A builder of handling equipment for car plants needs a pillar-mounted pneumatic manipulator arm. It stands beside a seat line. One operator uses it to lift a complete seat bank from a low carrier, guide it by hand round obstacles and set it down elsewhere. The seat must feel weightless, stay level and never drop. It is taken by its bottom rails, and the cushion must not be marked. The station is indoors and has compressed air but no electric supply. The gripper must come off in one piece for other seats.

The builder is a general machine and steelwork shop with machining, sheet work, welding, moulding and paint. Its outside suppliers cover castings, forgings, plastics, heat treatment and fluid power.

| Need | Target or limit |
|---|---|
| Payload | 180 kg |
| Seats | 480 to 570 mm wide, 240 to 300 mm from rail to cushion |
| Reach, pillar axis to seat's middle | at least 2,600 mm at every height |
| Rail height above floor | 100 to 1,250 mm |
| Turn about the pillar | at least 270° |
| Lifting speed | 0.3 m/s |
| Hand controls | 0.8 to 1.9 m above floor at every lift height |
| Hand force | 300 N on any grip |
| Floor plate | within 800 x 800 mm |
| Headroom | 4.5 m |
| Mass | at most 800 kg |
| Air | 6 bar, dry |
| Travel after loss of air or load | at most 150 mm |
| Duty | 200,000 lifts a year, ten years |
| Standards | EN 14238, ISO 4414 |
| Volume | 20 a year |
| Build cost | at most €16,000 |

**Design reasoning**

**1. What 180 kg far from the pillar asks**

The load weighs 1,766 N. At a radius of 3.29 m, with the gripper turned outward, it tips the pillar with 5.8 kN m, and the arm's own weight adds about 5. I size the pillar for 11 kN m. The duty means two million lifts, so welds on slender members are judged by the stress swing of each lift as well as by strength.

**2. Two arms, with the elbow kept upright**

A single long boom can't bring a seat in close to the pillar or round an obstacle. Two arms can. A plain first link would tip the elbow's axis as it rises, and the forearm would swing downhill. Two equal links, pivoted 155 mm apart, keep the axis upright.

The links are 1,400 mm long and move 30° each way, which gives 2 x 1,400 x sin 30° = 1,400 mm of lift. The forearm is 1,720 mm. The lower pivot stands 3,180 mm up and the drop tube is 1,440 mm long, so the gripper's lips travel from 30 to 1,430 mm above the floor.

People walk under the forearm, and that sets the pillar's height. At the bottom of the lift the forearm's underside clears 2.10 m, and at the top the clamp cylinders pass about 333 mm under the control box. With the pillar 350 mm shorter and the drop tube 325, the forearm would come down to 1.75 m, which is head height, and a clamp cylinder would pass 8 mm under the box, where it could crush a hand.

The pillar is 273 x 6.35 mm S235 pipe. Bending stress is 11 kN m / 347 cm³ = 32 MPa, so stiffness decides. Its top leans 0.16°, and a 219 mm pipe of the same wall would lean nearly twice that. Eight M20 anchors hold a 700 mm square plate, with at most about 8 kN on a corner anchor.

**3. Cancelling the weight**

The loaded arm asks about 5.5 kN m at the lift pivot. A counterweight on a 1 m tail would need 560 kg, which breaks the mass limit, and it couldn't follow the load coming off. A cylinder pulling a 380 mm tail on the lower link can.

At 6 bar a 200 mm bore with a 40 mm rod pulls 18.1 kN. That gives 6.9 kN m with the links level and at least 5.8 at the ends of travel, where the arm asks 4.8. The next standard bore down, 160 mm, gives only 4.3 kN m with the links level. The travel uses 380 mm of a 400 mm stroke, and urethane pads stop the links before the piston bottoms.

The lower link carries the lift moment. In 127 x 76 x 4.8 mm S355 box section that is about 110 MPa with the axial load.

**4. When the air or the load goes**

Air in a cylinder is a spring, so a valve on it can't hold the arm still. A hydraulic check of 20 kN stands on the same two pins. Its stop valve shuts by spring, and its velocity fuses close at 165 mm/s, or 0.6 m/s at the tool. The loaded arm pulls 5.5 / 0.38 = 14.5 kN on it with the links level, and about 15 at the top of the lift. A blocking valve on the cylinder's rod port shuts as well.

**5. Three upright pivots turned by hand**

Each pivot is a turned hub with two taper roller bearings whose cone backs face outward, to spread the support.

- Slew: 11 kN m over 240 mm is 46 kN a bearing (30220 and 30218).
- Elbow: 5.4 kN m over 86 mm is 63 kN (30216 and 30214), against static ratings of roughly 150 kN or more.
- Elbow spindle: 80 mm solid 42CrMo4, quenched and tempered, with about 107 MPa nominal bending.

Disc brakes park the axes. Springs apply them and air lifts them. Two linings at 2,750 N and friction 0.4 hold 370 N m on the slew's 169 mm radius. Full stopping brakes would need larger discs, so urethane end stops take the swing.

**6. Link pivots that can be serviced**

The reach of the forearm loads each link with about 5.3 kN m / 0.134 m = 40 kN at the ends of lift. At the top the cylinder's pull adds to this, and the turret's lower pin sees about 52 kN, or 26 kN per 30207 bearing. The pins slide in by hand. A screw and washer at each end clamp pin, cones and boss together. Bearing housings bolt on from outside over shims that set the end play, so nothing is pressed through the rollers.

**7. A slim forearm that must last**

The forearm is 76 mm square. Where its root plate ends, 450 mm out, each lift with the gripper turned outward swings the stress by 2.6 kN m / 45 cm³ = 58 MPa. A 4.8 mm wall would see about 91 MPa, too much for a welded toe over two million lifts. The wall is therefore 9.5 mm, and the root plate tapers to a 40 mm nose with a ground seam. Handbooks allow such a thick plate end only about 56 MPa, so its nose must be thinned and the seam classed again before release.

**8. Holding the seat by its rails**

Friction pads would need about 2.9 kN a side at a coefficient of 0.3 and would mark the cushion. Instead, two stainless jaws put 300 mm lips under the rails. With the jaws upright the lips lie outboard of the jaw pins, so the seat's weight draws the jaws shut. Each 100 mm clamp cylinder runs at 1.5 bar: 1,178 N x 90 / 290 = 366 N at an acetal pad, just enough to steady the seat. A tie bar centres it.

Load pressure comes on only when both lips report a rail, and the jaws open only when both report it gone. The gripper hangs on four M12 screws and two dowels, and comes off in one piece once its seven air lines are unplugged.

**9. Hands within reach**

One handlebar can't serve 1,400 mm of lift. The upper one serves the lower half and the one on the gripper serves the upper half. Their buttons stay between 0.91 and 1.75 m.

**10. Air lines across the joints**

The supply hose rises inside the pillar and through the slew spindle's 40 mm bore. The control box turns with the arm. At the elbow the 25 mm bundle hangs in a free loop of about 1.6 m; a short span would be pulled taut over 298°. A loom of small tubes passes through the swivel. Lifting at 0.37 m/s takes 3 l/s of compressed air, hence a volume booster and a 22 mm line.

**Making twenty a year**

The cost aim and the volume rule out casting patterns and dies.

- Frames: S355 plate, S235 for the pillar, laser-cut, welded in jigs, then bored; tube is sawn.
- Link bosses: turned, welded in, then honed.
- Hubs: turned S355. Spindles and joint pins: turned and ground 42CrMo4.
- Jaws: cut 304; the shoes are bent from 6.35 mm plate with a 10 mm inside radius.
- Box: 1.5 mm DC01 sheet, folded and welded.
- Bought: cylinders, check, bearings, seals, valves, buffers, hoses.

**Assembly and service**

1. Weld and paint the frames. Anchor the pillar, plumb it with jack screws and grout it.
2. Build the three hubs on the bench.
3. Fit slew unit, turret, slew brake and control box.
4. Fit the links, then cylinder and check, then the head.
5. Add forearm, swivel, drop tube and gripper.
6. Run the hoses. Close the head's clip with the forearm straight out and the loop untwisted.
7. Set clamp pressure and both balances, then proof-load.

The slew caliper comes off forwards with its post for new linings. Link housings come off singly.

**Check against the brief**

| Target | Verdict |
|---|---|
| 180 kg | Met on lift moment at both ends of travel; proof load to be tested |
| Weightless, level, unmarked | Not shown. At one pressure the balance is (14.8 − 14.5) x 0.322 / 1.21 = 0.08 kN out at the top, plus friction. The forearm's sag is to be worked out, and hand force and pad marks tried with a seat |
| Seat width | Met: pads close to about 468 mm, and the open lips stand about 660 mm apart |
| Rail to cushion | Met: the lips swing in on an arc, and pass √(381² − 110²) − 54 = 311 mm below the cheeks at the edge of the widest seat. Jaw legs 25 mm shorter would leave only about 284 mm there. A 5 mm edge on the lips would still leave √(376² − 110²) − 54 = 305 mm |
| Reach | Met: 2,700 mm at the ends of lift with the gripper turned inward |
| Rail heights | Met: 30 to 1,430 mm |
| Turn | Met: 314° |
| Speed | To be tested |
| Hand controls | Met on the drop tube and gripper: 0.89 to 1.78 m. Missed by the control box's buttons and its stop, at 2.43 to 2.84 m. These must move to a panel hung from the turret below 1.9 m; a place clear of the folded gripper has to be worked out |
| Hand force | Met: about 105 MPa in the handlebar (yield 235), 110 in the plate behind the lower one (355) |
| Floor plate | Met: 700 mm square |
| Headroom | Met: about 4.20 m at the head's hose clip |
| Mass | Not shown: the pieces add up to about 740 kg, against a budget of 653, without hoses and seams; to be summed in full, then weighed |
| 6 bar | Met: balances at about 4.9 bar at worst; nothing needs electricity |
| Travel after a failure | To be tested; estimated 65 mm if the load is lost, 115 if the line bursts |
| Duty, standards | Open: the forearm's seam, as above. Stress swings at the other seams and bearing life are to be worked out, then tested; both standards are to be checked clause by clause |
| Volume | Met: no made piece needs a mould, a die or a casting pattern |
| Cost | Not costed, and still to be priced; stock plate and tube, eight equal link bearings and bought cylinders serve it |

Weak spots I accept, save where a change is named:

- The brakes only park the arm.
- On the narrowest seats the jaws lean in, and the last 33 mm or so of each lip lies inboard of its pin. A rail there pushes the jaw open with up to 29 N m, against about 105 N m from the clamp. The lip's end needs that 5 mm raised edge, so that the rail stays on even if the clamp loses its air. Still to be checked: that the rails fit behind the edge, and that it clears them on release. From upright jaws it swings out freely only with the lips 381 − √(376² − 90²) = 16 mm down, but the rail levers can report the rail gone at 9 mm or less.
- The folded gripper can touch the end of the air filter's bracket at one slew angle. The bracket must be cut back, and the gap worked out over the whole turn, before any is built.
- The control panel below 1.9 m, the raised edge on the lips, the root plate's thinned nose and the cut-back filter bracket aren't in the model yet, and it can't be released without them.
- The elbow's hose loop works only if it is clipped without twist.
- The cylinder's hanger reaches about 280 MPa at its neck if the check is driven to 20 kN.

design.py (build123d, millimetres) builds the pieces and their assembly, and ends with product, the parts list, where each made piece names the folder of its shop programs. Part 1 of 6:

FILE: design.py
"""Pillar-mounted pneumatic manipulator, 180 kg: slew, parallelogram lift, elbow, swivel and a seat gripper."""

import math
from collections import namedtuple

from build123d import *


# ---- Stock and standards ----
S235, S355, C45, CRMO, STAINLESS = "mild steel S235", "structural steel S355", "steel C45", "alloy steel 42CrMo4", "stainless steel 304"
DC01, GALVANISED, POM = "steel DC01", "galvanised steel DX51D", "acetal (POM)"
T2, T5, T6, T8, T10, T13, T16, T19, T25, T32, T38 = 1.52, 4.76, 6.35, 7.94, 9.53, 12.7, 15.88, 19.05, 25.4, 31.75, 38.1  # sheet and plate
DISC_T = T10  # of the three brake discs
PITCH = {5: 0.8, 6: 1, 8: 1.25, 10: 1.5, 12: 1.75, 16: 2, 20: 2.5}
TAP_DRILL = {5: 4.2, 6: 5, 8: 6.8, 10: 8.5, 12: 10.2, 16: 14}
CLEAR = {5: 5.5, 6: 6.6, 8: 9, 10: 11, 12: 13.5, 16: 17.5, 20: 24}
CAP_HEAD = {5: (8.5, 4), 6: (10, 5), 8: (13, 6), 10: (16, 8), 12: (18, 10), 16: (24, 14)}  # ISO 4762: head, key
HEX_HEAD = {16: (24, 10)}  # ISO 4017: across flats, height
SUNK_HEAD = {6: (13.6, 4), 8: (18, 5)}  # ISO 10642: countersink, key
LEAD = 1  # lead-in chamfer on seats, pilots and pins
PILOT_PLAY = 0.1  # comes off each pilot
PIN_PLAY = 0.03  # comes off each pin
SEAT_TIGHT, CUP_TIGHT = 0.02, 0.05  # press fits: a cone on its spindle, a cup in its bore
DOWEL_FIT = 0.03  # a dowel's hole is reamed so much under to grip it, or over to slip
EDGE = 0.5  # lead-in on the bores in plates
WELD_PLAY = 0.4  # round a boss or hub in the plate that it is welded into
WELD_CHAMFER, VENT_D = 10, 5  # a vent lets the air out of a tube that is welded shut
TUBE_R = 9.5  # corner of the box sections
Section = namedtuple("Section", "wide high wall corner", defaults=[TUBE_R])

# ---- Pose and ranges ----
LIFT_POSE = 12  # the links point this far below level
LIFT_RANGE = 30  # each way from level
FOLD_POSE = 26  # between forearm and links, seen from above
TOOL_POSE = -18  # of the tool's beam from the x axis

# ---- Column ----
BASE, BASE_R, BASE_HOLE = 700, 40, 250  # base plate
ANCHOR, ANCHOR_SQUARE, ANCHOR_LENGTH, ANCHOR_PROUD = 20, 620, 220, 45  # bonded anchors, drawn down to the floor
ANCHORS = [(i * ANCHOR_SQUARE / 2, j * ANCHOR_SQUARE / 2) for i in (-1, 0, 1) for j in (-1, 0, 1) if i or j]
JACK_SCREW, JACK_SQUARE, JACK_LENGTH = 16, 520, 45  # they set the slew axis plumb within 0.1 degrees, and the plate is then grouted
COLUMN_D, COLUMN_WALL, COLUMN_LENGTH = 273.05, T6, 2590  # NPS 10 pipe, schedule 20
GUSSETS, GUSSET_HIGH, GUSSET_WIDE, GUSSET_TIP, GUSSET_SNIPE = 6, 310, 130, 12, 14
FLANGE_D, FLANGE_T, FLANGE_CIRCLE, FLANGE_BOLTS, FLANGE_BOLT = 340, 24, 305, 12, 16
FLANGE_ANGLES = [360 * (k + 0.5) / FLANGE_BOLTS for k in range(FLANGE_BOLTS)]  # none lies under the stop lug
COLUMN_TOP = T25 + COLUMN_LENGTH + FLANGE_T
INLET_Z, INLET_D, INLET_AZIMUTH = 1304, 25, 13  # where the supply hose enters the column

# ---- Band and arm that carry the filter set ----
BAND_Z, BAND_AZIMUTH, BAND_WIDE, BAND_GAP = 1100, 26, 22, 4
BAND_EAR, BAND_EAR_DEEP, BAND_SCREW_AT, BAND_SCREW = 188, 24, 173, 10
FILTER_ARM = [(141, 0), (175, 0), (175, 130), (200, 155), (410, 185), (410, 250), (300, 250), (285, 215), (180, 200), (141, 160)]
FILTER_AT = (240, 185)  # on the arm's side, close to the column, where the folded tool passes it by

# ---- Bearings, seals and lock nuts
Bearing = namedtuple("Bearing", "name bore od width cone cup corner roller rollers angle lean apex reach cup_grams cone_grams")
B30207 = Bearing("30207", 35, 72, 18.25, 17, 15, 1.5, 8.7, 17, 13.856, 11.931, -117.359, 129.395, 106, 214)
B30210 = Bearing("30210", 50, 90, 21.75, 20, 17, 1.5, 9.4, 20, 15.996, 14.12, -127.99, 143.474, 178, 362)
B30214 = Bearing("30214", 70, 125, 26.25, 24, 21, 2, 12.9, 20, 15.996, 14.144, -179.922, 199.5, 412, 838)
B30216 = Bearing("30216", 80, 140, 28.25, 26, 22, 2.5, 14.1, 21, 15.996, 14.195, -202.961, 224.28, 530, 1070)
B30218 = Bearing("30218", 90, 160, 32.5, 30, 26, 2.5, 16.4, 21, 15.996, 14.158, -231.165, 255.526, 825, 1675)
B30220 = Bearing("30220", 100, 180, 37, 34, 29, 3, 18.8, 20, 15.996, 14.12, -259.299, 286.948, 1204, 2446)
Seal = namedtuple("Seal", "shaft od wide grams")
LockNut = namedtuple("LockNut", "size thread pitch od high slot washer_od washer_t tab groove grams")  # DIN 981 nut, DIN 5406 washer
SEAL_SET, SEAL_ROOM = 0.5, 3  # a seal lies this far inside its bore; its bore is so much deeper than it, up to the bearing
RELIEF_WIDE, RELIEF_DEEP = 4.15, 1.5  # behind a spindle's thread
TAB_DEEP = 6  # groove for the washer's tab
NIPPLE, NIPPLE_THREAD, NIPPLE_SPOT, NIPPLE_SUNK = 8, 5.5, 20, 7  # DIN 71412 grease nipple M8x1 and its spot face

# ---- The three upright pivots. z = 0 is the hub's sealed end
Pivot = namedtuple("Pivot", "near far seal nut hub_d hub_length shoulder_d far_back gap flange_d flange_t root_r pilot_d bore screw circle angles nipple_z")
FORKED = [a + turn for turn in (0, 180) for a in (-45, -15, 15, 45)]  # eight screws that leave a lane free
SQUARE = [45, 135, 225, 315]
SLEW = Pivot(B30220, B30218, Seal(150, 180, 15, 260), LockNut(18, 90, 2, 120, 16, 10, 126, 2, 10, 12.7, 560), 225, 260, 146, 258, 2, 200, 25, 2.5, 80, 40, 16, 172, [a + 90 for a in FORKED], 95)
ELBOW = Pivot(B30216, B30214, Seal(110, 140, 12, 150), LockNut(14, 70, 2, 92, 12, 8, 98, 1.5, 8, 9.525, 240), 165, 103, 112, 101, 2, 174, 25, 5, 50, 0, 12, 150, FORKED, 55)
SWIVEL = Pivot(B30210, B30210, Seal(70, 90, 10, 62), LockNut(10, 50, 1.5, 70, 11, 6, 74, 1.25, 6, 6.35, 130), 120, 107, 80, 90, 2 + DISC_T, 165, 20, 0, 50, 22, 12, 140, SQUARE, 51)
SPINDLE_PILOT, SPINDLE_PROUD = 8, 2  # length of a spindle's pilot; thread beyond its nut
HUB_PILOT, HUB_RECESS = 4, 5  # length of a hub's pilot, and depth of its recess
SLEW_NECK_D, SLEW_NECK, SLEW_PILOT_D, SLEW_SHOULDER = 192, 30, 200, 156
SLEW_DISC_D, SLEW_DISC_CIRCLE, SLEW_DISC_SCREWS, SLEW_DISC_SCREW, SLEW_DISC_TAPPED = 372, 208, 6, 8, 16
ELBOW_FLANGE_D, ELBOW_FLANGE_T, ELBOW_PILOT_D, ELBOW_CIRCLE, ELBOW_SCREW, ELBOW_DISC_D = 204, 20, 140, 185, 10, 296
SWIVEL_FLANGE_D, SWIVEL_FLANGE_T, SWIVEL_PILOT_D, SWIVEL_CIRCLE, SWIVEL_SCREW = 165, 15, 100, 144, 10
SWIVEL_DISC_D, SWIVEL_DISC_CIRCLE, SWIVEL_DISC_SCREWS, SWIVEL_DISC_SCREW = 260, 100, 4, 6
SLEW_TOP = COLUMN_TOP + FLANGE_T + SLEW_SHOULDER

# ---- Disc brakes with floating calipers, put on by springs and lifted by air. z = 0 is the disc's face, the pad on the z axis
PAD_D, PAD_T, PAD_IN = 32, 4, 17  # lining; its centre from the disc's rim
PAD_AIR, ANVIL_AIR, CALIPER_FLOAT = 1.5, 1, 3  # lift of the two linings when released; room for the caliper to follow their wear
DISC_PLAY = 0.6  # of a disc on its neck
CALIPER_R, CALIPER_LOBE, ANVIL_NOSE, ANVIL_FLARE = 5, 15, 36, (15, 56)
ShoulderScrew = namedtuple("ShoulderScrew", "d long thread stud neck neck_long head head_high key")  # ISO 7379
GUIDE, GUIDE_SPACING, GUIDE_Y, GUIDE_TAPPED = ShoulderScrew(16, 70, 12, 18, 9.57, 4, 24, 10, 8), 48, 64, 22
Bush = namedtuple("Bush", "bore od long grams")  # wrapped, lined with PTFE, ISO 3547
GUIDE_BUSH, BUSH_SET = Bush(GUIDE.d, 18, 15, 6), 0.4  # a bush lies this far inside its hole
GUIDES = [(x, GUIDE_Y) for x in (-GUIDE_SPACING / 2, GUIDE_SPACING / 2)]
POST, SLEW_POST, SLEW_POST_HIGH = Section(76.2, 38.1, 0), Section(127, 38.1, 0), 70
Compact = namedtuple("Compact", "bore stroke side length spacing through rod shoulder thread deep ports")
BRAKE_CYLINDER = Compact(63, 10, 84, 54, 51.6, 5.5, 16, 3, 10, 16, (7,))  # round and flat, with disc springs behind the piston
TANDEM_CYLINDER = BRAKE_CYLINDER._replace(length=94)  # two pistons on one rod and twice the springs, for the slew
BRAKE_CYLINDERS = (TANDEM_CYLINDER, BRAKE_CYLINDER, BRAKE_CYLINDER)
JAW_CYLINDER = Compact(100, 50, 113.5, 117, 89, 8.5, 25, 10, 12, 20, (10.5, 106.5))  # ISO 21287
BRAKE_SCREW, BRAKE_SCREW_SUNK, PUCK_STUD, PUCK_RELIEF = 5, 5.5, 13, (7.6, 2.5)
G18, G34 = 9.73, 26.44  # pipe threads G1/8 and G3/4

# ---- End stops of the upright axes: polyurethane meets fixed steel, clear of the brakes
Buffer = namedtuple("Buffer", "d high thread stud grams")
SLEW_BUFFER, ELBOW_BUFFER = Buffer(50, 30, 10, 12, 110), Buffer(40, 25, 8, 12, 60)
SLEW_DEAD, ELBOW_DEAD = 23, 31  # half of the angle that a stop takes from the full turn
SLEW_STOP_Z, SLEW_BUFFER_R, STOP_LUG = 2728, 146, Section(62, 63.5, 0)  # a lug on the hub carries the slew's buffers
WEDGE_NOSE, WEDGE_Y, WEDGE_BAR, STOP_WEB_Y, STOP_WEB_HIGH = 124, 190, 28, 205, 160  # they meet a wedge between the hangers
FOLD_STOP = 25.5  # between forearm and links, when the elbow is folded right in
FIN_RISE, FIN_ROOT, FIN_NECK, FIN_TAPER, FIN_REACH, FIN_TAPPED = 3.5, 48, 36, (85, 105), 217, 14  # a fin on the hub carries the elbow's, which meet the caliper's post
NOTCH_PLAY, FIN_SLOT = 4, 68  # the discs are cut out to pass wedge and fin, where no lining comes
SWIVEL_STOP_R, EAR_WIDE, EAR_REACH, STOP_EAR_WIDE = 155, 30, 158, 60  # an ear on the swivel's disc meets a sleeve on a fixed pin
STOP_PIN_D, STOP_SEAT_D, STOP_SPIGOT = 36, 24, 13
SLEEVE_D, SLEEVE_BORE, SLEEVE_LONG = 46, 23.2, 28

# ---- Turret ----
PIVOT_Z, PIVOT_SPACING = 3180, 155
TURRET_Z = SLEW_TOP + SLEW.gap + SLEW.flange_t  # underside of its base
TURRET_WIDE, TURRET_LONG, TURRET_TOP, TURRET_CORNER = 228, 250, 3440, 70
WALL_TOP, WALL_NOTCH = 3055, 116  # the notch lets the link down to its stop
WALL_HOLE_D, WALL_HOLES = 18, [(-76, 2958), (76, 2958)]
TOP_TIE_LONG = 50
LUG_HIGH, LUG_NOSE, LUG_HOLE = 105, 45, 22
POST_SCREW, POST_SCREWS_Z, POST_TAPPED = 8, (12, 40), 25  # the caliper's post is screwed to the lugs' ends, and draws the caliper out forward
SUPPLY_Z, SUPPLY_HOLE = 2915, 30
CYLINDER_Y, CYLINDER_Z = 360, 2102  # the lift cylinder's foot pin
HANGER = [(45, 3040), (45, 2880), (156, 2845), (156, 2200), (330, 2055), (405, 2055), (405, 2140), (265, 2280), (265, 2850), (125, 3040)]
HANGER_R, HANGER_TIE_Y, HANGER_TIE_Z, HANGER_TIE_HIGH = 20, 200, 2350, 130
BOSS_D, FOOT_PIN_D, FOOT_BOSS_LONG = 50, 30, 44

# ---- Links and their pivots ----
LINK, LINK_LENGTH = Section(76.2, 127, T5), 1400
LOWER_NOSE, UPPER_NOSE, NOSE_DEEP, LOWER_REAR, UPPER_REAR = 75, 55, 40, 245, 65
BOSS_COLLAR_D, BOSS_COLLAR_LONG, BOSS_COLLAR_TIGHT = 69, 54, 0.06  # the turret's bosses overhang their links: collars are shrunk on and welded, and no seam lies on a boss
TAIL, TAIL_LAP, TAIL_HIGH, TAIL_R, TAIL_PIN_D = 380, 100, 108, 42, 35
TAIL_HOLE = 82  # round the collar: one seam fills it and joins collar, tube and plate
DOUBLER_D, DOUBLER_HOLE, BOSS_BEVEL_D = 96, 64, 58  # at the head the walls are doubled and bevelled: one seam through both joins the boss over 9 mm
CAP_INSET = 3  # an end cap leaves this land for its weld
STOP_AT, STOP_SIDE, STOP_HIGH, STOP_BASE, STRIKER_WIDE = 212, 60, 20, (100, 5), 66  # lift stops, either side of the pivot
STOP_SCREW, STOP_SCREWS = 8, [(-41, 0), (41, 0)]
HOUSING_D, HOUSING_T, HOUSING_SPIGOT_D, HOUSING_SPIGOT, HOUSING_CROWN_D, HOUSING_CROWN = 120, 12, 85, 10, 80, 24
HOUSING_CIRCLE, HOUSING_SCREWS, HOUSING_SCREW = 102, 6, 8
HOUSING_FLOOR, HOUSING_RECESS_D, HOUSING_RECESS, BOSS_GAP = 11, 62, 7, 2
PIVOT_SEAL = Seal(50, HOUSING_SPIGOT_D, 8, 55)  # it sits in the side plate, so that a housing comes off with its cup alone
LINK_PIN_D = B30207.bore - PIN_PLAY  # a pin slides through its boss and its cones, so that nothing is pressed through the rollers
PIN_WASHER_D, PIN_SCREW, PIN_TAPPED, PIN_SHORT = 44, 8, 23, 1  # the pin ends short of its cones; a screw and washer at each end clamp cones, sleeves and boss to one
CONE_FRONT = HOUSING_FLOOR - B30207.width + B30207.cone
SHIM = 0.61  # under each housing's flange; picked from sheet of 0.3 to 0.91 to set the bearings' end play
SPACER_LONG = T19 + BOSS_GAP + SHIM + HOUSING_FLOOR - B30207.width  # of a seal sleeve
LINK_GUIDES, LINK_VENT_Y = (-260, -640, -1020), 120
Circlip = namedtuple("Circlip", "shaft groove wide thick lug back hole lug_wide gap grams")  # DIN 471
FOOT_CLIP = Circlip(30, 28.6, 1.6, 1.5, 5, 3.5, 2, 4, 4.2, 3.3)
TAIL_CLIP = Circlip(35, 33, 1.6, 1.5, 5.6, 3.9, 2.5, 5, 5, 4.2)
JAW_CLIP = Circlip(20, 19, 1.3, 1.2, 4, 2.6, 2, 4, 3.6, 1.3)
PIN_END, PIN_FLOAT = 4, 0.5  # beyond a circlip's groove; between circlip and work

# ---- Lift cylinder, ISO 15552, 200 x 400
LIFT_BORE, LIFT_STROKE, LIFT_BODY, LIFT_SIDE, LIFT_CAP, LIFT_TIE_SQUARE = 200, 400, 580, 220, 52, 175
LIFT_ROD, LIFT_SHOULDER, LIFT_THREAD, LIFT_STUD = 40, 95, 36, 72
CLEVIS_REACH, CLEVIS_WIDE, CLEVIS_GAP = 60, 170, 90
EYE_REACH, EYE_D, EYE_WIDE, BALL_D, BALL_WIDE, EYE_NUT = 125, 80, 28, 57, 43, 18
EYE_SPACER_D = 44

# ---- Hydraulic check: it stands beside the lift cylinder on the same two pins, and has its stroke
CHECK_BORE, CHECK_D, CHECK_ROD, CHECK_PISTON, CHECK_CAP = 50, 60, 28, 40, 25
CHECK_FROM, CHECK_BODY, CHECK_VALVE_Z = 130, 540, 540  # its barrel begins above the hanger's toe
CHECK_EYE_D, CHECK_EYE_WIDE, CHECK_SHANK = 68, 28, 40

# ---- Elbow head, about the lower link's pin ----
HEAD_WIDE, HEAD_FRONT, HEAD_FLOOR, HEAD_TOP, ELBOW_Y = 130, -65, -137, 285, 30
HEAD_SIDE = [(HEAD_FRONT, HEAD_FLOOR), (130, HEAD_FLOOR), (130, -122), (68, -62), (68, 205), (22, 262), (-42, HEAD_TOP), (HEAD_FRONT, HEAD_TOP)]
HEAD_BASE, HEAD_BASE_R, HEAD_BASE_T, HEAD_NOTCH, HEAD_NOTCH_FROM = 206, 12, T25, 84, 75
NUT_POCKET_D, NUT_POCKET, HEAD_BASE_HOLE, ELBOW_TAPPED = 102, 19, 64, 18  # the hub's screws end blind, under the side plates
TABLE_HOLE, TABLE_SQUARE = 9, 170  # four holes hold the base to the mill's table
HEAD_TIE_HIGH, HEAD_GUSSET = 42, (34, 60)
TIE_SCREW, TIE_SCREWS = 8, [(-24, -8), (24, -8)]  # they blank two threads in the top tie
ELBOW_CAP, ELBOW_CAP_SCREWS, ELBOW_CAP_TAPPED = (88, 130), [(-26, -57), (26, 57)], 12
TAG, TAG_SCREWS = (56, 28), [(-20, 0), (20, 0)]

# ---- Forearm, about the elbow's axis at the tube's middle ----
FOREARM, FOREARM_LENGTH, FOREARM_REAR, FOREARM_TIP = Section(76.2, 76.2, T10, 14.3), 1720, 100, 55
ROOT_PLATE, ROOT_R, ROOT_GUSSET_Y, ROOT_GUSSET = (184, 174), 15, 76, (50, 64)
ROOT_WAIST, ROOT_NOSE = (90, 215), (40, 450)  # width and place: the plate runs out along the tube, and the seam round its nose is ground to a smooth toe
SWIVEL_PLATE_D, LOOM_HOLE = 170, 25
FOREARM_CLIPS, FOREARM_CLIP_Z, ROOT_JUNCTION_Y, TIP_JUNCTION_Y = (580, 900, 1220), 6, 262, 1400

# ---- Drop tube and tool; heights as posed, from a level that lies so far above the floor ----
HANG_LEVEL = 25
DROP, DROP_LENGTH, DROP_FLANGE_D, DROP_GUSSET = Section(76.2, 76.2, T5), 1440, 180, (46, 140)
TOOL_PLATE, TOOL_PLATE_R, TOOL_SQUARE, TOOL_SCREW, DOWEL, DOWEL_LONG = 160, 12, 120, 12, 10, 28  # four M12 and two dowels
VALVE_Z, LOOM_Z, BUTTON_Z, HANDLE_Z = 1570, 1785, 1330, 1110
FOOT_RIB = (40, 140)  # on the side that the beam stands out to
CLAMP_REGULATOR_Z = 1765
HANDLE_D, HANDLE_WALL, HANDLE_SPAN, HANDLE_R, HANDLE_RISE = 25.4, 2.4, 400, 65, 115  # the grips end below the control box, even at the top of the lift
GRIP_D, GRIP_BORE, GRIP_LONG = 33, 24.6, 110
BUTTON_THREAD, BUTTON_TAPPED, LEAD_HOLE, LEAD_HOLE_X = 22, 18, 12, 70  # a clamp button lies under each thumb, and its leads run in the bar
LOW_HANDLE_Z, LOW_HANDLE_LEAN, LOW_BUTTON_Z = -215, 40, -90  # a second handlebar and button box on the tool, whose buttons stay under 1.8 m at the top of the lift
TOOL_ARM, BEAM, BEAM_Y, BEAM_HALF = Section(76.2, 101.6, T5), Section(50.8, 101.6, T5), 200, 128

# ---- Seat gripper, for seats 480 to 570 wide and 240 to 300 from rail to cushion
JAW_X, JAW_LEVER, DRIVE_PIN_Z, JAW_SHUT, JAW_OPEN, JAW_ROD_OUT = 175, 90, -28, -6, 24, 40
JAW_T, JAW_FACE, JAW_TOE = T16, 122, -370  # plain long legs, which reach past the cushion to the rail
JAW_OUTLINE = [(-30, 50), (14, 50), (62, -8), (150, -8), (172, -34), (172, -110), (142, JAW_TOE), (JAW_FACE, JAW_TOE), (JAW_FACE, -85), (88, -50), (-30, -48)]
JAW_BOSS_D, JAW_BOSS_LONG, JAW_BUSH, DRIVE_BUSH = 38, 50, Bush(20, 23, 20, 15), Bush(12, 14, 15, 5)
SHOE_WIDE, SHOE_TOP, SHOE_KNEE, SHOE_BOTTOM, SHOE_R, SHOE_CORNER = 300, -230, -350, -387, 10, 12
SHOE_LIP = JAW_FACE
JAW_PAD_T, JAW_PAD_WIDE, JAW_PAD_HIGH, JAW_PAD_R, JAW_PAD_SCREW, JAW_PAD_TAPPED = 25.4, 150, 125, 12, 6, 16
JAW_PAD_EDGE = 10  # radius round its face, which meets a narrow or wide seat 5 degrees askew
JAW_PAD_SCREWS = [(x, y) for x in (-50, 50) for y in (-25, 40)]
JAW_LINK, JAW_LINK_R, JAW_LINK_PLAY, DRIVE_PIN_LONG = 44, 13, 0.3, 40  # two plates and two hardened dowels join jaw and rod end
# A bar inside the beam joins a crank above the right jaw's pin to one below the left's, so that both jaws move alike
CRANK_R, TIE_BAR_WIDE, TIE_BUSH, TIE_BAR_PLAY = 36, 22, Bush(10, 12, 8, 2), 0.5
CRANK_SCREW, CRANK_SUNK, CRANK_ACCESS = ShoulderScrew(10, 12, 8, 13, 6.2, 3.1, 16, 7, 5), 3, 18
# Each lip has a valve whose lever lies in a slot: a seat's rail presses it flush
RAIL_VALVE_AT, RAIL_LEVER_DROP, RAIL_LEVER_WIDE, RAIL_LEVER_SWING = (106, -349.65), 9, 6, 5
RAIL_LEVER = [(7, 0), (7, -RAIL_LEVER_DROP), (97, -RAIL_LEVER_DROP), (120, -19.5), (118.5, -23), (96, -14), (-7, -14), (-7, 0)]  # its nose dips, and slides in under the rail
RAIL_SLOT_X, RAIL_SLOT_WIDE, RAIL_SLOT_TOP, RAIL_SLOT_END = 88, 10, -355, 114
LEAD_CLIP_AT, LEAD_CLIP_BORE, LEAD_CLIP_SCREW, LEAD_CLIP_OFFSET = (140, -120), 10.5, 5, 13
ROD_END_D = 12  # bore in the ball (H7)
ROD_END_TH = 12  # thread
ROD_END_PITCH = 1.75  # thread pitch
ROD_END_B = 16  # ball width
ROD_END_C = 12  # eye width
ROD_END_HEAD = 32  # eye diameter
ROD_END_BALL = 22.23  # ball diameter
ROD_END_H = 54  # ball's centre to the end of the stud
ROD_END_TL = 33  # thread length
ROD_END_SCREWED, ROD_END_NUT = 16, 6  # into the rod; its lock nut
CHEEK_FROM, CHEEK_LOW, CHEEK_BELLY, CHEEK_R = -100, -40, -54, 16
SEAT_PLATE, SEAT_HOLE, SEAT_SCREW, SEAT_SCREW_SUNK = 125, 56, 8, 9
CHEEK_TOP = DRIVE_PIN_Z + JAW_LINK + ROD_END_H - ROD_END_SCREWED + JAW_CYLINDER.shoulder + JAW_ROD_OUT - T16
SEAT_STOP_LOW = -250  # the seat's front edge lies against this plate, which brings its weight under the beam
GROOVE_AT, GROOVE_MOUTH, GROOVE_WIDE, GROOVE_LIP, GROOVE_DEEP = 0.2 * JAW_CYLINDER.side, 5.2, 6.5, 1.3, 4.5  # T-slots in the clamp cylinders

# ---- Control box, about the middle of its back: x along the wall, y up, z toward the door ----
BOX_AT = (190, 30, 2665)
BOX_WIDE, BOX_HIGH, BOX_DEEP, BOX_LIP, BOX_R, DOOR_DEEP = 450, 600, 210, 16, 1.6, 20
BOX_POST_D, BOX_SCREW, BOX_POST_TAPPED = 31.75, 10, 24
BOX_POSTS = [(-125, 250), (70, 250), (155, -265)]  # the first stands on the turret's side, the others on the hanger
PANEL, PANEL_T, PANEL_Y, PANEL_RISE, STANDOFF_D = (390, 420), 1.9, -15, 12, 8.7
CLINCH = {5: (6.4, 8.7, 2), 6: (8.7, 11, 4)}  # self-clinching nut: shank, body, height
PANEL_SCREWS = [(x, PANEL_Y + y) for x in (-180, 180) for y in (-195, 195)]
PANEL_TOP, PORT_Z, COLLAR = PANEL_RISE + PANEL_T, 18, 8
PANEL_HOLE = 22.3  # for 22 mm operators
DOOR_VALVES = [(20, 172), *[(x, y) for y in (94, 22) for x in (-35, 20, 75)]]
SIDE_VALVES, STOP_VALVE = [(100, -120), (100, -165)], (100, -234)  # in the near wall: depth, height
LOCK_X, LOCK_HOLE, HINGE_Y, HINGE_D, HINGE_LONG, HINGE_LEAF, HINGE_PIN, DOOR_OPEN = -185, 22.3, 210, 8, 50, 15, 20, 120
MANIFOLD_AT, BOOSTER_AT, REGULATORS_AT, RESERVOIR_AT = (0, -20), (-110, -160), [(-105, 110), (-25, 110)], (122, -152)
GUARD_AT = (-25, -130)
SUPPLY_X, PILOT_X, BUNDLE_X, SLEW_BRAKE_X = 35, GUARD_AT[0], 52, -144
VENTS, VENT_SLOT, VENT_PITCH, VENT_Y = 6, (100, 6), 30, 140  # in the floor, for the valves' exhaust
GROMMET_HOLE, GROMMET_BORE, BUNDLE_GROMMET_HOLE = 25, 18, 40
BRAKE_LINE_X = PAD_IN - SLEW_DISC_D / 2 - BOX_AT[1]

# ---- Air lines and the units that they join ----
BUNDLE_D, LIFT_LINE_D, HOSE_D, TUBE_D, SIGNAL_D = 25, 22, 16, 6, 4
LOOM_D, RAIL_LEAD_D = 16, 10  # sleeves: eight signal tubes lie within 13.2, and three within 8.7
CLIP_SCREW, CLIP_BORE, CLIP_BAND, CLIP_OFFSET, CLIP_FOOT = 6, 26, 2, 22, 2.4  # P-clip; its screw stands beside the bundle
HOSE_GUIDE_SCREW, HOSE_GUIDE_BORE = 5, 30  # on the upper link the bundle slides: what one end gives, the other takes
CLIP_AXIS, HOSE_GUIDE_AXIS = CLIP_BORE / 2 + CLIP_BAND, HOSE_GUIDE_BORE / 2 + CLIP_BAND
WAYS = {"in": -4.5, "out": 4.5}  # the two ports of a small 3/2 valve, about their middle
DOOR_PORT_PITCH, DOOR_LOOP_Y, DOOR_LOOP_R = 9, -105, 25  # the door valves' tubes hang in a slack loop beside the hinges
HANGER_CLIP = (240, 2800)
TIE_STRAP, TIE_HEAD = (7.6, 1.6), (11.8, 12, 7.6)
ELBOW_LOOP_LOW = (355, -60, -140)  # lowest point of the bundle's slack loop, beside the forearm's root
SLEEVE_TIES = (15, 29)  # from the root junction's face: two ties bind the end of the bundle's sleeve
Unit = namedtuple("Unit", "size screw fixings ports")  # ports: place, way out, tube
FILTER_SET = Unit((110, 50, 50), 6, [(-42, -12), (6, 12)], {"out": ((-55, 0, 25), (-1, 0, 0), HOSE_D)})
REGULATOR = Unit((56, 56, 36), 5, [(-22, 22), (22, -22)], {"in": ((-12, -28, PORT_Z), (0, -1, 0), TUBE_D), "out": ((12, -28, PORT_Z), (0, -1, 0), TUBE_D)})
BOOSTER = Unit((84, 84, 44), 6, [(-34, -34), (34, 34)], {"in": ((0, 42, PORT_Z), (0, 1, 0), HOSE_D), "pilot": ((26, 42, PORT_Z), (0, 1, 0), TUBE_D), "out": ((0, -42, PORT_Z), (0, -1, 0), LIFT_LINE_D)})
RESERVOIR = Unit((96, 110, 6), 6, [(-41, -40), (41, 40)], {"in": ((0, 62, PORT_Z), (0, 1, 0), TUBE_D)})
GUARD_VALVE = Unit((44, 56, 30), 5, [(-16, 16), (16, -16)], {
    "in": ((-9, 28, PORT_Z), (0, 1, 0), TUBE_D), "out": ((9, 28, PORT_Z), (0, 1, 0), TUBE_D), "run": ((0, -28, PORT_Z), (0, -1, 0), TUBE_D)})
BLOCKING_VALVE = Unit((64, 70, 44), 0, [], {name: ((x, 35, 22), (0, 1, 0), tube) for name, x, tube in (("line", 0, LIFT_LINE_D), ("run", 24, TUBE_D), ("check", -24, TUBE_D))})
CHECK_VALVE = Unit((54, 120, 44), 0, [], {"run": ((0, 60, 32), (0, 1, 0), TUBE_D)})
MANIFOLD = Unit((330, 80, 34), 6, [(-156, -30), (156, 30)], {
    "supply": ((SUPPLY_X, 40, PORT_Z), (0, 1, 0), HOSE_D),
    "slew brake": ((SLEW_BRAKE_X, 40, PORT_Z), (0, 1, 0), TUBE_D),
    "reservoir": ((RESERVOIR_AT[0], -40, PORT_Z), (0, -1, 0), TUBE_D),
    **{f"regulator {k} {name}": ((x + port[0][0], 40, PORT_Z), (0, 1, 0), TUBE_D) for k, (x, _) in enumerate(REGULATORS_AT) for name, port in REGULATOR.ports.items()},
    **{f"booster {name}": ((BOOSTER_AT[0] + BOOSTER.ports[name][0][0], -40, PORT_Z), (0, -1, 0), BOOSTER.ports[name][2]) for name in ("in", "pilot")},
    "bundle": ((BUNDLE_X, -40, PORT_Z), (0, -1, 0), BUNDLE_D),
    **{f"guard {name}": ((GUARD_AT[0] + GUARD_VALVE.ports[name][0][0], -40, PORT_Z), (0, -1, 0), TUBE_D) for name in WAYS},
    **{f"door {k} {name}": ((135 + u, 26 - DOOR_PORT_PITCH * k, 34), (0, 0, 1), SIGNAL_D) for k in range(len(DOOR_VALVES)) for name, u in WAYS.items()},
    **{f"side {k} {name}": ((-110 + 20 * k + u, -32, 34), (0, 0, 1), SIGNAL_D) for k in range(len(SIDE_VALVES) + 1) for name, u in WAYS.items()}})
ROOT_JUNCTION = Unit((50, 60, 90), 6, [(-15, 22), (15, -22)], {"in": ((25, 0, 66), (1, 0, 0), BUNDLE_D), "out": ((-25, 0, 30), (-1, 0, 0), BUNDLE_D), "brake": ((25, 0, 11), (1, 0, 0), TUBE_D)})
TIP_JUNCTION = Unit((80, 54, 34), 6, [(-12, 19), (12, -19)], {
    "in": ((-40, 0, CLIP_AXIS + 2), (-1, 0, 0), BUNDLE_D), "loom": ((40, -12, 17), (1, 0, 0), LOOM_D), "brake": ((40, 14, 17), (1, 0, 0), TUBE_D), "hose": ((-12, 27, 17), (0, 1, 0), HOSE_D)})
TOOL_VALVES = Unit((110, 120, 34), 5, [(-18, -50), (18, 50)], {
    "loom": ((0, 60, 20), (0, 1, 0), LOOM_D), "hose": ((-55, 20, 17), (-1, 0, 0), HOSE_D), "buttons": ((55, 40, 17), (1, 0, 0), LOOM_D),
    **{name: ((x, -60, 22), (0, -1, 0), TUBE_D) for name, x in {"left shut": -46, "left open": -32, "right open": 32, "right shut": 46}.items()},
    **{f"regulator {name}": ((x, 60, 17), (0, 1, 0), TUBE_D) for name, x in (("in", -47), ("out", -34))},
    **{f"rail {side}": ((side * 12, -60, 17), (0, -1, 0), RAIL_LEAD_D) for side in (1, -1)},
    **{f"hand {side} {name}": ((side * (40 + u), -60, 9), (0, -1, 0), SIGNAL_D) for side in (1, -1) for name, u in WAYS.items()}})
LOW_BUTTON_BOX = Unit((66, 175, 64), 5, [(-20, -75), (20, 75)], {
    "in": ((0, 87.5, 44), (0, 1, 0), LOOM_D),
    **{f"hand {side} {name}": ((side * 33, -20, 44 + side * u), (side, 0, 0), SIGNAL_D) for side in (1, -1) for name, u in WAYS.items()}})
BUTTON_BOX = LOW_BUTTON_BOX._replace(fixings=[(-14, -72), (14, 72)], ports={name: ((0, 87.5 * way, 32), (0, way, 0), LOOM_D) for name, way in (("in", 1), ("out", -1))})
BUTTONS = (-56, -19, 19, 56)  # release, brakes, up and down, stop
RAIL_VALVE = Unit((28, 64, 24), 5, [(0, -4), (0, 20)], {"lead": ((0, 32, 12), (0, 1, 0), RAIL_LEAD_D)})
FITTING_LONG, VALVE_TAIL = 20, 42
BRANCH_Z, BRANCH_REACH, BRANCHED_LONG = 16, 18, 38  # tees and check valves on the clamp cylinders

# ---- Places ----
FLIP, ACROSS, FACING = Rot(180, 0, 0), Location(Plane.YZ), Location(Plane.XZ)
OUTWARD = {1: Rot(0, 90, 0), -1: Rot(0, -90, 0)}
ON_FLOOR = (Align.CENTER, Align.CENTER, Align.MIN)
UNDER = (Align.CENTER, Align.CENTER, Align.MAX)


def sin(degrees):
    return math.sin(math.radians(degrees))


def cos(degrees):
    return math.cos(math.radians(degrees))


def circle(diameter, angles):
    """Points on a bolt circle; a number gives so many, evenly spaced."""
    angles = [360 * k / angles for k in range(angles)] if isinstance(angles, int) else angles
    return [(diameter / 2 * cos(a), diameter / 2 * sin(a)) for a in angles]


def square(side):
    return [(x, y) for x in (-side / 2, side / 2) for y in (-side / 2, side / 2)]


def cone_back(pivot):
    """Height of the shoulder that the first bearing stands on."""
    return pivot.seal.wide + SEAL_ROOM


def spindle_end(pivot):
    return pivot.far_back + pivot.nut.washer_t + pivot.nut.high + SPINDLE_PROUD - 0.5


def spindle_face(pivot):
    return -pivot.gap - pivot.flange_t


def flank(reach, dead, offset):
    """Half the width of a stop so far from the axis: its flank lies square to a buffer that stands off a radius by the offset."""
    return (reach * sin(dead) - offset) / cos(dead)


def pin_length(grip, clip):
    return grip + 2 * (PIN_FLOAT + clip.wide + PIN_END)


TURRET_INSIDE, HEAD_INSIDE = TURRET_WIDE - 2 * T19, HEAD_WIDE - 2 * T19
TURRET_FLOOR = TURRET_Z + T19
CRANK_LEAN, JAW_MIDDLE = math.degrees(math.asin(CRANK_R / JAW_X)), (JAW_SHUT + JAW_OPEN) / 2
CRANKS = circle(2 * CRANK_R, [90 + CRANK_LEAN - JAW_MIDDLE, 270 - CRANK_LEAN - JAW_MIDDLE])  # both stand square to the bar at half travel
TIE_BAR_RUN = Vector(-2 * JAW_X - CRANKS[0][0] - CRANKS[1][0], CRANKS[1][1] - CRANKS[0][1])
SLEW_DISC_TOP = SLEW_TOP - SLEW_NECK + DISC_T
HEAD_UNDER = HEAD_FLOOR - HEAD_BASE_T  # from the lower link's pin
ELBOW_HUB_Z = HEAD_UNDER - (ELBOW.hub_length - HUB_PILOT)
ELBOW_DISC_Z = HEAD_UNDER - ELBOW_FLANGE_T - DISC_T
FOREARM_Z = ELBOW_HUB_Z + spindle_face(ELBOW) - T16 - FOREARM.high / 2
SWIVEL_HUB_Z = -FOREARM.high / 2 - T16 - (SWIVEL.hub_length - HUB_PILOT)  # from the forearm's middle
SWIVEL_DISC_TOP = SWIVEL_HUB_Z - SWIVEL.gap + DISC_T
CALIPER_RISE = T25 - DISC_T - ANVIL_AIR - PAD_T  # of its plate over the disc
CALIPER_TOP, CALIPER_FOOT = CALIPER_RISE + T16, CALIPER_RISE - T25 - T13
POST_Z = CALIPER_TOP + CALIPER_FLOAT
GUIDE_SUNK = CALIPER_FOOT + GUIDE.long - POST_Z
ELBOW_POST_HIGH = ELBOW_DISC_Z - POST_Z - FOREARM_Z - FOREARM.high / 2 - T16
SWIVEL_POST_HIGH = -FOREARM.high / 2 - SWIVEL_DISC_TOP - POST_Z
PUCK_T = CALIPER_TOP - BRAKE_CYLINDER.shoulder - PAD_AIR - PAD_T
LUG_LONG, LUG_GAP = SLEW_DISC_D / 2 - PAD_IN + GUIDE_Y - SLEW_POST.high / 2 - TURRET_LONG / 2, SLEW_POST.wide - 2 * T19
BRAKE_PORT_Z = SLEW_DISC_TOP + CALIPER_TOP + TANDEM_CYLINDER.length - TANDEM_CYLINDER.ports[0]
WEDGE_OFFSET, FIN_OFFSET = T25 / 2 + SLEW_BUFFER.high, POST.wide / 2 + ELBOW_BUFFER.high
FIN_TURN = ELBOW_DEAD - FOLD_STOP
STOP_PIN_LONG = -FOREARM.high / 2 - T16 - SWIVEL_DISC_TOP + (DISC_T - SLEEVE_LONG) / 2  # down to its sleeve
STOP_UNDER = LINK.high / 2 + T10 + STOP_HIGH  # from the link's axis to the landing that it rests on
STOP_DROP = (TURRET_LONG / 2 * sin(LIFT_RANGE) + STOP_UNDER + T19) / cos(LIFT_RANGE)  # from the pivot to the notch's floor
FOOT_WIDE, TAIL_WIDE, JAW_GRIP = CLEVIS_WIDE + 1 + 2 * FOOT_BOSS_LONG, LINK.wide + 2 * T13, BEAM.wide + 2 * T10
CHECK_X = -FOOT_WIDE / 2 - PIN_FLOAT - CHECK_EYE_WIDE / 2
FOOT_GRIP, TAIL_GRIP = (wide / 2 - CHECK_X + CHECK_EYE_WIDE / 2 for wide in (FOOT_WIDE, TAIL_WIDE))
LIFT_CLOSED = CLEVIS_REACH + LIFT_BODY + LIFT_SHOULDER + EYE_NUT + EYE_REACH  # from pin to pin
BOX_GROMMETS = [(-BOX_AT[1], SUPPLY_Z - BOX_AT[2]), (BRAKE_LINE_X, BRAKE_PORT_Z - BOX_AT[2])]
FLOOR_HOLES = [((x, PANEL_TOP + PORT_Z), d) for x, d in ((PILOT_X, GROMMET_HOLE), (BOOSTER_AT[0], BUNDLE_GROMMET_HOLE), (BUNDLE_X, BUNDLE_GROMMET_HOLE))]
BOX_UNITS = [(MANIFOLD, MANIFOLD_AT), (BOOSTER, BOOSTER_AT), (RESERVOIR, RESERVOIR_AT), (GUARD_VALVE, GUARD_AT), *[(REGULATOR, at) for at in REGULATORS_AT]]


def tail_offset(angle):
    """From the cylinder's foot pin to the tail's pin, with the links so far below level."""
    return TAIL * cos(angle) - CYLINDER_Y, PIVOT_Z + TAIL * sin(angle) - CYLINDER_Z


CYLINDER_SPAN = math.hypot(*tail_offset(LIFT_POSE))
CYLINDER_LEAN = -math.degrees(math.atan2(*tail_offset(LIFT_POSE)))

SLEW_HUB = Pos(0, 0, SLEW_TOP) * FLIP
BAND = Pos(0, 0, BAND_Z) * Rot(0, 0, BAND_AZIMUTH)
FILTER = BAND * Pos(0, -T13 / 2, T19) * FACING * Pos(*FILTER_AT)
INLET = Rot(0, 0, INLET_AZIMUTH) * Pos(COLUMN_D / 2, 0, INLET_Z) * OUTWARD[1]
BOX = Pos(*BOX_AT) * ACROSS
LOWER = Pos(0, 0, PIVOT_Z) * Rot(LIFT_POSE, 0, 0)
UPPER = Pos(0, 0, PIVOT_SPACING) * LOWER
HEAD = Pos(0, -LINK_LENGTH * cos(LIFT_POSE), PIVOT_Z - LINK_LENGTH * sin(LIFT_POSE))
BARREL = Pos(0, CYLINDER_Y, CYLINDER_Z) * Rot(CYLINDER_LEAN, 0, 0)
EYE = BARREL * Pos(0, 0, CYLINDER_SPAN)
CHECK = BARREL * Pos(CHECK_X, 0, 0)
CHECK_VALVE_AT = Pos(0, CHECK_BORE / 2 + 1, CHECK_VALVE_Z) * Rot(-90, 0, 0)
ELBOW_HUB = HEAD * Pos(0, ELBOW_Y, ELBOW_HUB_Z)
ELBOW_SPINDLE = ELBOW_HUB * Rot(0, 0, -FOLD_POSE)
FORE = HEAD * Pos(0, ELBOW_Y, FOREARM_Z) * Rot(0, 0, -FOLD_POSE)
SWIVEL_HUB = FORE * Pos(0, FOREARM_LENGTH, SWIVEL_HUB_Z)
SWIVEL_SPINDLE = SWIVEL_HUB * Rot(0, 0, FOLD_POSE + TOOL_POSE)
DROP_TOP = SWIVEL_SPINDLE.position.Z + spindle_face(SWIVEL) - T16 - HANG_LEVEL
DROP_FOOT = DROP_TOP - DROP_LENGTH
HANG = SWIVEL_SPINDLE * Pos(0, 0, HANG_LEVEL - SWIVEL_SPINDLE.position.Z)
TOOL = HANG * Pos(0, BEAM_Y, DROP_FOOT - 2 * T16 - BEAM.high / 2)
JAWS = [TOOL * Rot(0, 0, turn) * Pos(JAW_X, 0, 0) for turn in (0, 180)]
JAW_SEATS = [jaw * Pos(JAW_LEVER, 0, CHEEK_TOP + T16) for jaw in JAWS]
JAW_BARRELS = [seat * Rot(0, 0, turn) * Pos(0, 0, JAW_CYLINDER.length) * FLIP for seat, turn in zip(JAW_SEATS, (180, 0))]
SHOES = [jaw * Pos(JAW_FACE, 0, 0) * Rot(0, 0, 180) * ACROSS for jaw in JAWS]
JAW_BLADES = [jaw * Pos(0, JAW_T / 2, 0) * FACING for jaw in JAWS]
CRANK_SEATS = [Pos(*CRANKS[0]) * FLIP, Pos(*CRANKS[1], JAW_T)]
CRANK_PINS = [blade * seat for blade, seat in zip(JAW_BLADES, CRANK_SEATS)]
TIE_BAR = JAW_BLADES[0] * Pos(*CRANKS[0], -TIE_BAR_PLAY - T8) * Rot(0, 0, math.degrees(math.atan2(TIE_BAR_RUN.Y, TIE_BAR_RUN.X)))
RAIL_VALVE_SEAT, RAIL_SHAFT = Pos(*RAIL_VALVE_AT) * Rot(0, 180, 0), Pos(RAIL_VALVE.size[0] / 2, -22, RAIL_VALVE.size[2] / 2) * OUTWARD[1]
RAIL_VALVES = [shoe * RAIL_VALVE_SEAT for shoe in SHOES]
LEAD_CLIPS = [blade * Pos(*LEAD_CLIP_AT, JAW_T) for blade in JAW_BLADES]
DRIVE_PINS = [jaw * Pos(JAW_LEVER, 0, DRIVE_PIN_Z) for jaw in JAWS]
ROD_ENDS = [pin * Pos(0, 0, JAW_LINK) for pin in DRIVE_PINS]
CALIPERS = [
    Rot(0, 0, 180) * Pos(0, SLEW_DISC_D / 2 - PAD_IN, SLEW_DISC_TOP),
    FORE * Pos(0, ELBOW_DISC_D / 2 - PAD_IN, ELBOW_DISC_Z - FOREARM_Z) * Rot(0, 180, 0),
    FORE * Pos(0, FOREARM_LENGTH, SWIVEL_DISC_TOP) * Rot(0, 0, 180) * Pos(0, SWIVEL_DISC_D / 2 - PAD_IN, 0)]
CALIPER_SAG = (0, ANVIL_AIR, 0)  # the elbow's caliper is upside down, and rests on its anvil's lining
FLOATS = [c * Pos(0, 0, sag) for c, sag in zip(CALIPERS, CALIPER_SAG)]
BRAKE_BARRELS = [c * Pos(0, 0, CALIPER_TOP + cylinder.length) * Rot(0, 0, turn) * FLIP for c, cylinder, turn in zip(FLOATS, BRAKE_CYLINDERS, (90, 90, -90))]
SLEW_LUG = Rot(0, 0, -90) * Pos(SLEW.hub_d / 2, T25 / 2, SLEW_STOP_Z) * FACING
LUG_BUFFER = (SLEW_BUFFER_R - SLEW.hub_d / 2, 0)
SLEW_BUFFERS = [SLEW_LUG * Pos(*LUG_BUFFER, T25), SLEW_LUG * Pos(*LUG_BUFFER) * FLIP]
FIN = ELBOW_HUB * Rot(0, 0, FIN_TURN) * Pos(0, 0, FIN_RISE)
FIN_BUFFERS = [Rot(0, 0, -side * ELBOW_DEAD) * Pos(-side * FIN_OFFSET, ELBOW_DISC_D / 2 - PAD_IN + GUIDE_Y, T32 / 2) * OUTWARD[side] for side in (-1, 1)]
STOP_PIN = FORE * Pos(-SWIVEL_STOP_R, FOREARM_LENGTH, -FOREARM.high / 2 - T16) * FLIP

LANDINGS = [Pos(0, 0, PIVOT_Z) * Rot(side * LIFT_RANGE, 0, 0) * Pos(0, -side * STOP_AT, -STOP_UNDER) for side in (1, -1)]
HANDLE = HANG * Pos(0, (DROP.high + HANDLE_D) / 2, HANDLE_Z)
SEAT_STOP = TOOL * Pos(0, -BEAM_Y - TOOL_PLATE / 2, 0) * FACING
LOW_HANDLE = SEAT_STOP * Pos(0, LOW_HANDLE_Z, T10 + HANDLE_D / 2) * Rot(LOW_HANDLE_LEAN - 90, 0, 0)
HAND_BUTTONS = [bar * Pos(side * HANDLE_SPAN / 2, 0, HANDLE_R + HANDLE_RISE) for bar in (HANDLE, LOW_HANDLE) for side in (1, -1)]
LOW_BUTTON_BOX_AT = SEAT_STOP * Pos(0, LOW_BUTTON_Z, T10)
PIVOTS = [(Pos(0, 0, PIVOT_Z + z), TURRET_WIDE) for z in (0, PIVOT_SPACING)] + [(HEAD * Pos(0, 0, z), HEAD_WIDE) for z in (0, PIVOT_SPACING)]
HOUSINGS = [at * Pos(side * (wide / 2 + SHIM), 0, 0) * OUTWARD[side] * Rot(0, 0, 90) for at, wide in PIVOTS for side in (1, -1)]
ROOT_JUNCTION_AT = FORE * Pos(0, ROOT_JUNCTION_Y, FOREARM.high / 2 + T16)
FAR_SIDE = Location(Plane(origin=(-FOREARM.wide / 2, 0, 0), x_dir=(0, 1, 0), z_dir=(-1, 0, 0)))
TIP_JUNCTION_AT = FORE * FAR_SIDE * Pos(TIP_JUNCTION_Y, 0)
TOOL_VALVES_AT = HANG * Pos(0, -DROP.high / 2, VALVE_Z) * FACING
BUTTON_BOX_AT = HANG * Pos(DROP.wide / 2, 0, BUTTON_Z) * ACROSS
CLAMP_REGULATOR_SEAT = Rot(0, 0, 180) * Pos(DROP.wide / 2, 0, CLAMP_REGULATOR_Z) * ACROSS
CLAMP_REGULATOR_AT = HANG * CLAMP_REGULATOR_SEAT
NEAR_WALL = BOX * Pos(-BOX_WIDE / 2, 0, 0) * OUTWARD[-1]
DOOR_FACE = BOX * Pos(0, 0, BOX_DEEP + DOOR_DEEP)
PANEL_VALVES = [DOOR_FACE * Pos(*p) for p in DOOR_VALVES] + [NEAR_WALL * Pos(*p) for p in SIDE_VALVES]
HINGES = [BOX * Pos(BOX_WIDE / 2, y, BOX_DEEP - (HINGE_D + 1) / 2) * OUTWARD[1] for y in (-HINGE_Y, HINGE_Y)]  # set back, so that a leaf lies on the flat of the door's rim
BLOCKING_VALVE_AT, SILENCER_AT = [BARREL * Pos(0, LIFT_SIDE / 2, CLEVIS_REACH + z) * Rot(-90, 0, 0) for z in (LIFT_BODY - LIFT_CAP / 2, LIFT_CAP / 2)]


def air_port(barrel, cylinder, k):
    return barrel * Pos(0, -cylinder.side / 2, cylinder.ports[k]) * Rot(90, 0, 0)


FITTINGS = [air_port(barrel, BRAKE_CYLINDER, 0) for barrel in BRAKE_BARRELS]
CLAMP_CHECKS = [air_port(barrel, JAW_CYLINDER, 0) for barrel in JAW_BARRELS]
CLAMP_TEES = [air_port(barrel, JAW_CYLINDER, 1) * Rot(0, 0, 180) for barrel in JAW_BARRELS]
CLIPS = [  # the bundle runs along each clip's y
    Pos(TURRET_WIDE / 2 + T10, *HANGER_CLIP) * ACROSS * Rot(0, 0, 180),
    Pos(0, 0, TURRET_TOP),
    HEAD * Pos(0, HEAD_FRONT + T19 / 2, HEAD_TOP),
    *[FORE * FAR_SIDE * Pos(y, -FOREARM_CLIP_Z) * Rot(0, 0, 90) for y in FOREARM_CLIPS]]
HOSE_GUIDES = [UPPER * Pos(0, y, LINK.high / 2) for y in LINK_GUIDES]
ROOT_PORT = ROOT_JUNCTION_AT * Pos(*ROOT_JUNCTION.ports["in"][0]) * OUTWARD[1]
TIES = [  # the bundle runs along each tie's z; the swinging middle of the elbow's loop is drawn without ties
    HEAD * Pos(30, -215, 0) * Rot(0, 25, 0),
    ROOT_PORT * Pos(0, 0, SLEEVE_TIES[0]),
    FORE * Pos(205, 170, -5) * Rot(-30, -15, 0),
    Pos(105, 215, 3310),
    ROOT_PORT * Pos(0, 0, SLEEVE_TIES[1])]


# ---- Features that many pieces share ----
def box_section(section, plane=Plane.XY):
    with BuildSketch(plane) as sketch:
        RectangleRounded(section.wide, section.high, section.corner)
        RectangleRounded(section.wide - 2 * section.wall, section.high - 2 * section.wall, section.corner - section.wall, mode=Mode.SUBTRACT)
    return sketch.sketch


def half_section(points):
    """The face that a turned piece is revolved from; points are radius and height."""
    with BuildSketch(Plane.XZ) as sketch:
        Polygon(*points, align=None)
    return sketch.sketch


def sleeve_section(outside, bore, length, lead=LEAD):
    """A ring or pin from z = 0, with a lead-in on every edge."""
    r, b = outside / 2, bore / 2
    inside = [(b + lead, length), (b, length - lead), (b, lead), (b + lead, 0)] if bore else [(0, length), (0, 0)]
    return [(r - lead, 0), (r, lead), (r, length - lead), (r - lead, length), *inside]


def rims(piece, diameter):
    """The edges of the bores of that size, in groups from the lowest up."""
    return piece.edges().filter_by(GeomType.CIRCLE).filter_by(lambda e: abs(2 * e.radius - diameter) < 0.01).group_by(Axis.Z)


def drill_depth(thread, depth):
    return depth + 3 * PITCH[thread]


def blind_thread(thread, depth):
    """A tapped hole with its core hole, at the current locations."""
    Hole(thread / 2, depth)
    Hole(TAP_DRILL[thread] / 2, drill_depth(thread, depth))


def grease_port(pivot):
    """A sunk nipple seat, and the way to the room between the bearings."""
    with Locations(Pos(pivot.hub_d / 2, 0, pivot.nipple_z) * OUTWARD[1]):
        Hole(NIPPLE_SPOT / 2, NIPPLE_SUNK)
        Hole(NIPPLE / 2, NIPPLE_SUNK + NIPPLE)
        Hole((NIPPLE - 1) / 2, (pivot.hub_d - pivot.shoulder_d) / 2 + 2)


# ---- Column ----
def make_base_plate():
    with BuildPart() as plate:
        with BuildSketch():
            RectangleRounded(BASE, BASE, BASE_R)
            Circle(BASE_HOLE / 2, mode=Mode.SUBTRACT)
        extrude(amount=T25)
        with Locations(*ANCHORS):
            Hole(CLEAR[ANCHOR] / 2)
        with Locations(*square(JACK_SQUARE)):
            Hole(JACK_SCREW / 2)
    return plate.part


def make_column():
    with BuildPart() as column:
        with BuildSketch():
            Circle(COLUMN_D / 2)
            Circle(COLUMN_D / 2 - COLUMN_WALL, mode=Mode.SUBTRACT)
        extrude(amount=COLUMN_LENGTH)
        with Locations(Pos(COLUMN_D / 2, 0, INLET_Z - T25) * OUTWARD[1]):
            Hole(INLET_D / 2, 2 * COLUMN_WALL)
    return column.part


def gusset(wide, high, tip, snipe, thickness):
    """A corner rib whose legs lie on the axes; the snipe clears the seam in the corner."""
    with BuildPart() as rib:
        with BuildSketch():
            Polygon((snipe, 0), (wide, 0), (wide, tip), (tip, high), (0, high), (0, snipe), align=None)
        extrude(amount=thickness)
    return rib.part


def make_foot_gusset():
    return gusset(GUSSET_WIDE, GUSSET_HIGH, GUSSET_TIP, GUSSET_SNIPE, T10)


def make_top_flange():
    with BuildPart() as flange:
        revolve(half_section(sleeve_section(FLANGE_D, SLEW_PILOT_D, FLANGE_T)), Axis.Z)
        with Locations(*circle(FLANGE_CIRCLE, FLANGE_ANGLES)):
            Hole(FLANGE_BOLT / 2)
    return flange.part


def hub_flange_section():
    """The seam on the underside lies in a chamfer, and is dressed flush."""
    bore = (SLEW_PILOT_D + WELD_PLAY) / 2
    return [*sleeve_section(FLANGE_D, 2 * bore, FLANGE_T)[:-2], (bore, WELD_CHAMFER), (bore + WELD_CHAMFER, 0)]


def make_hub_flange():
    with BuildPart() as flange:
        revolve(half_section(hub_flange_section()), Axis.Z)
        with Locations(*circle(FLANGE_CIRCLE, FLANGE_ANGLES)):
            Hole(CLEAR[FLANGE_BOLT] / 2)
    return flange.part


BAND_HOLES = [Pos(BAND_EAR_DEEP, y, T19 / 2) * OUTWARD[1] for y in (-BAND_SCREW_AT, BAND_SCREW_AT)]


def band_half(hole):
    with BuildPart() as half:
        with BuildSketch():
            Circle(COLUMN_D / 2 + BAND_WIDE)
            Rectangle(2 * BAND_EAR_DEEP, 2 * BAND_EAR)
            Circle(COLUMN_D / 2, mode=Mode.SUBTRACT)
            split(bisect_by=Plane.YZ.offset(BAND_GAP / 2))
        extrude(amount=T19)
        with Locations(*BAND_HOLES):
            Hole(hole / 2, BAND_EAR_DEEP)
    return half.part


def make_band():
    return band_half(BAND_SCREW)


def make_band_strap():
    return band_half(CLEAR[BAND_SCREW])


def make_filter_arm():
    with BuildPart() as arm:
        with BuildSketch() as outline:
            Polygon(*FILTER_ARM, align=None)
            fillet([v for v in outline.vertices() if v.Y > 0], 10)
        extrude(amount=T13)
        with Locations(FILTER_AT):
            with Locations(*FILTER_SET.fixings):
                Hole(FILTER_SET.screw / 2)
    return arm.part
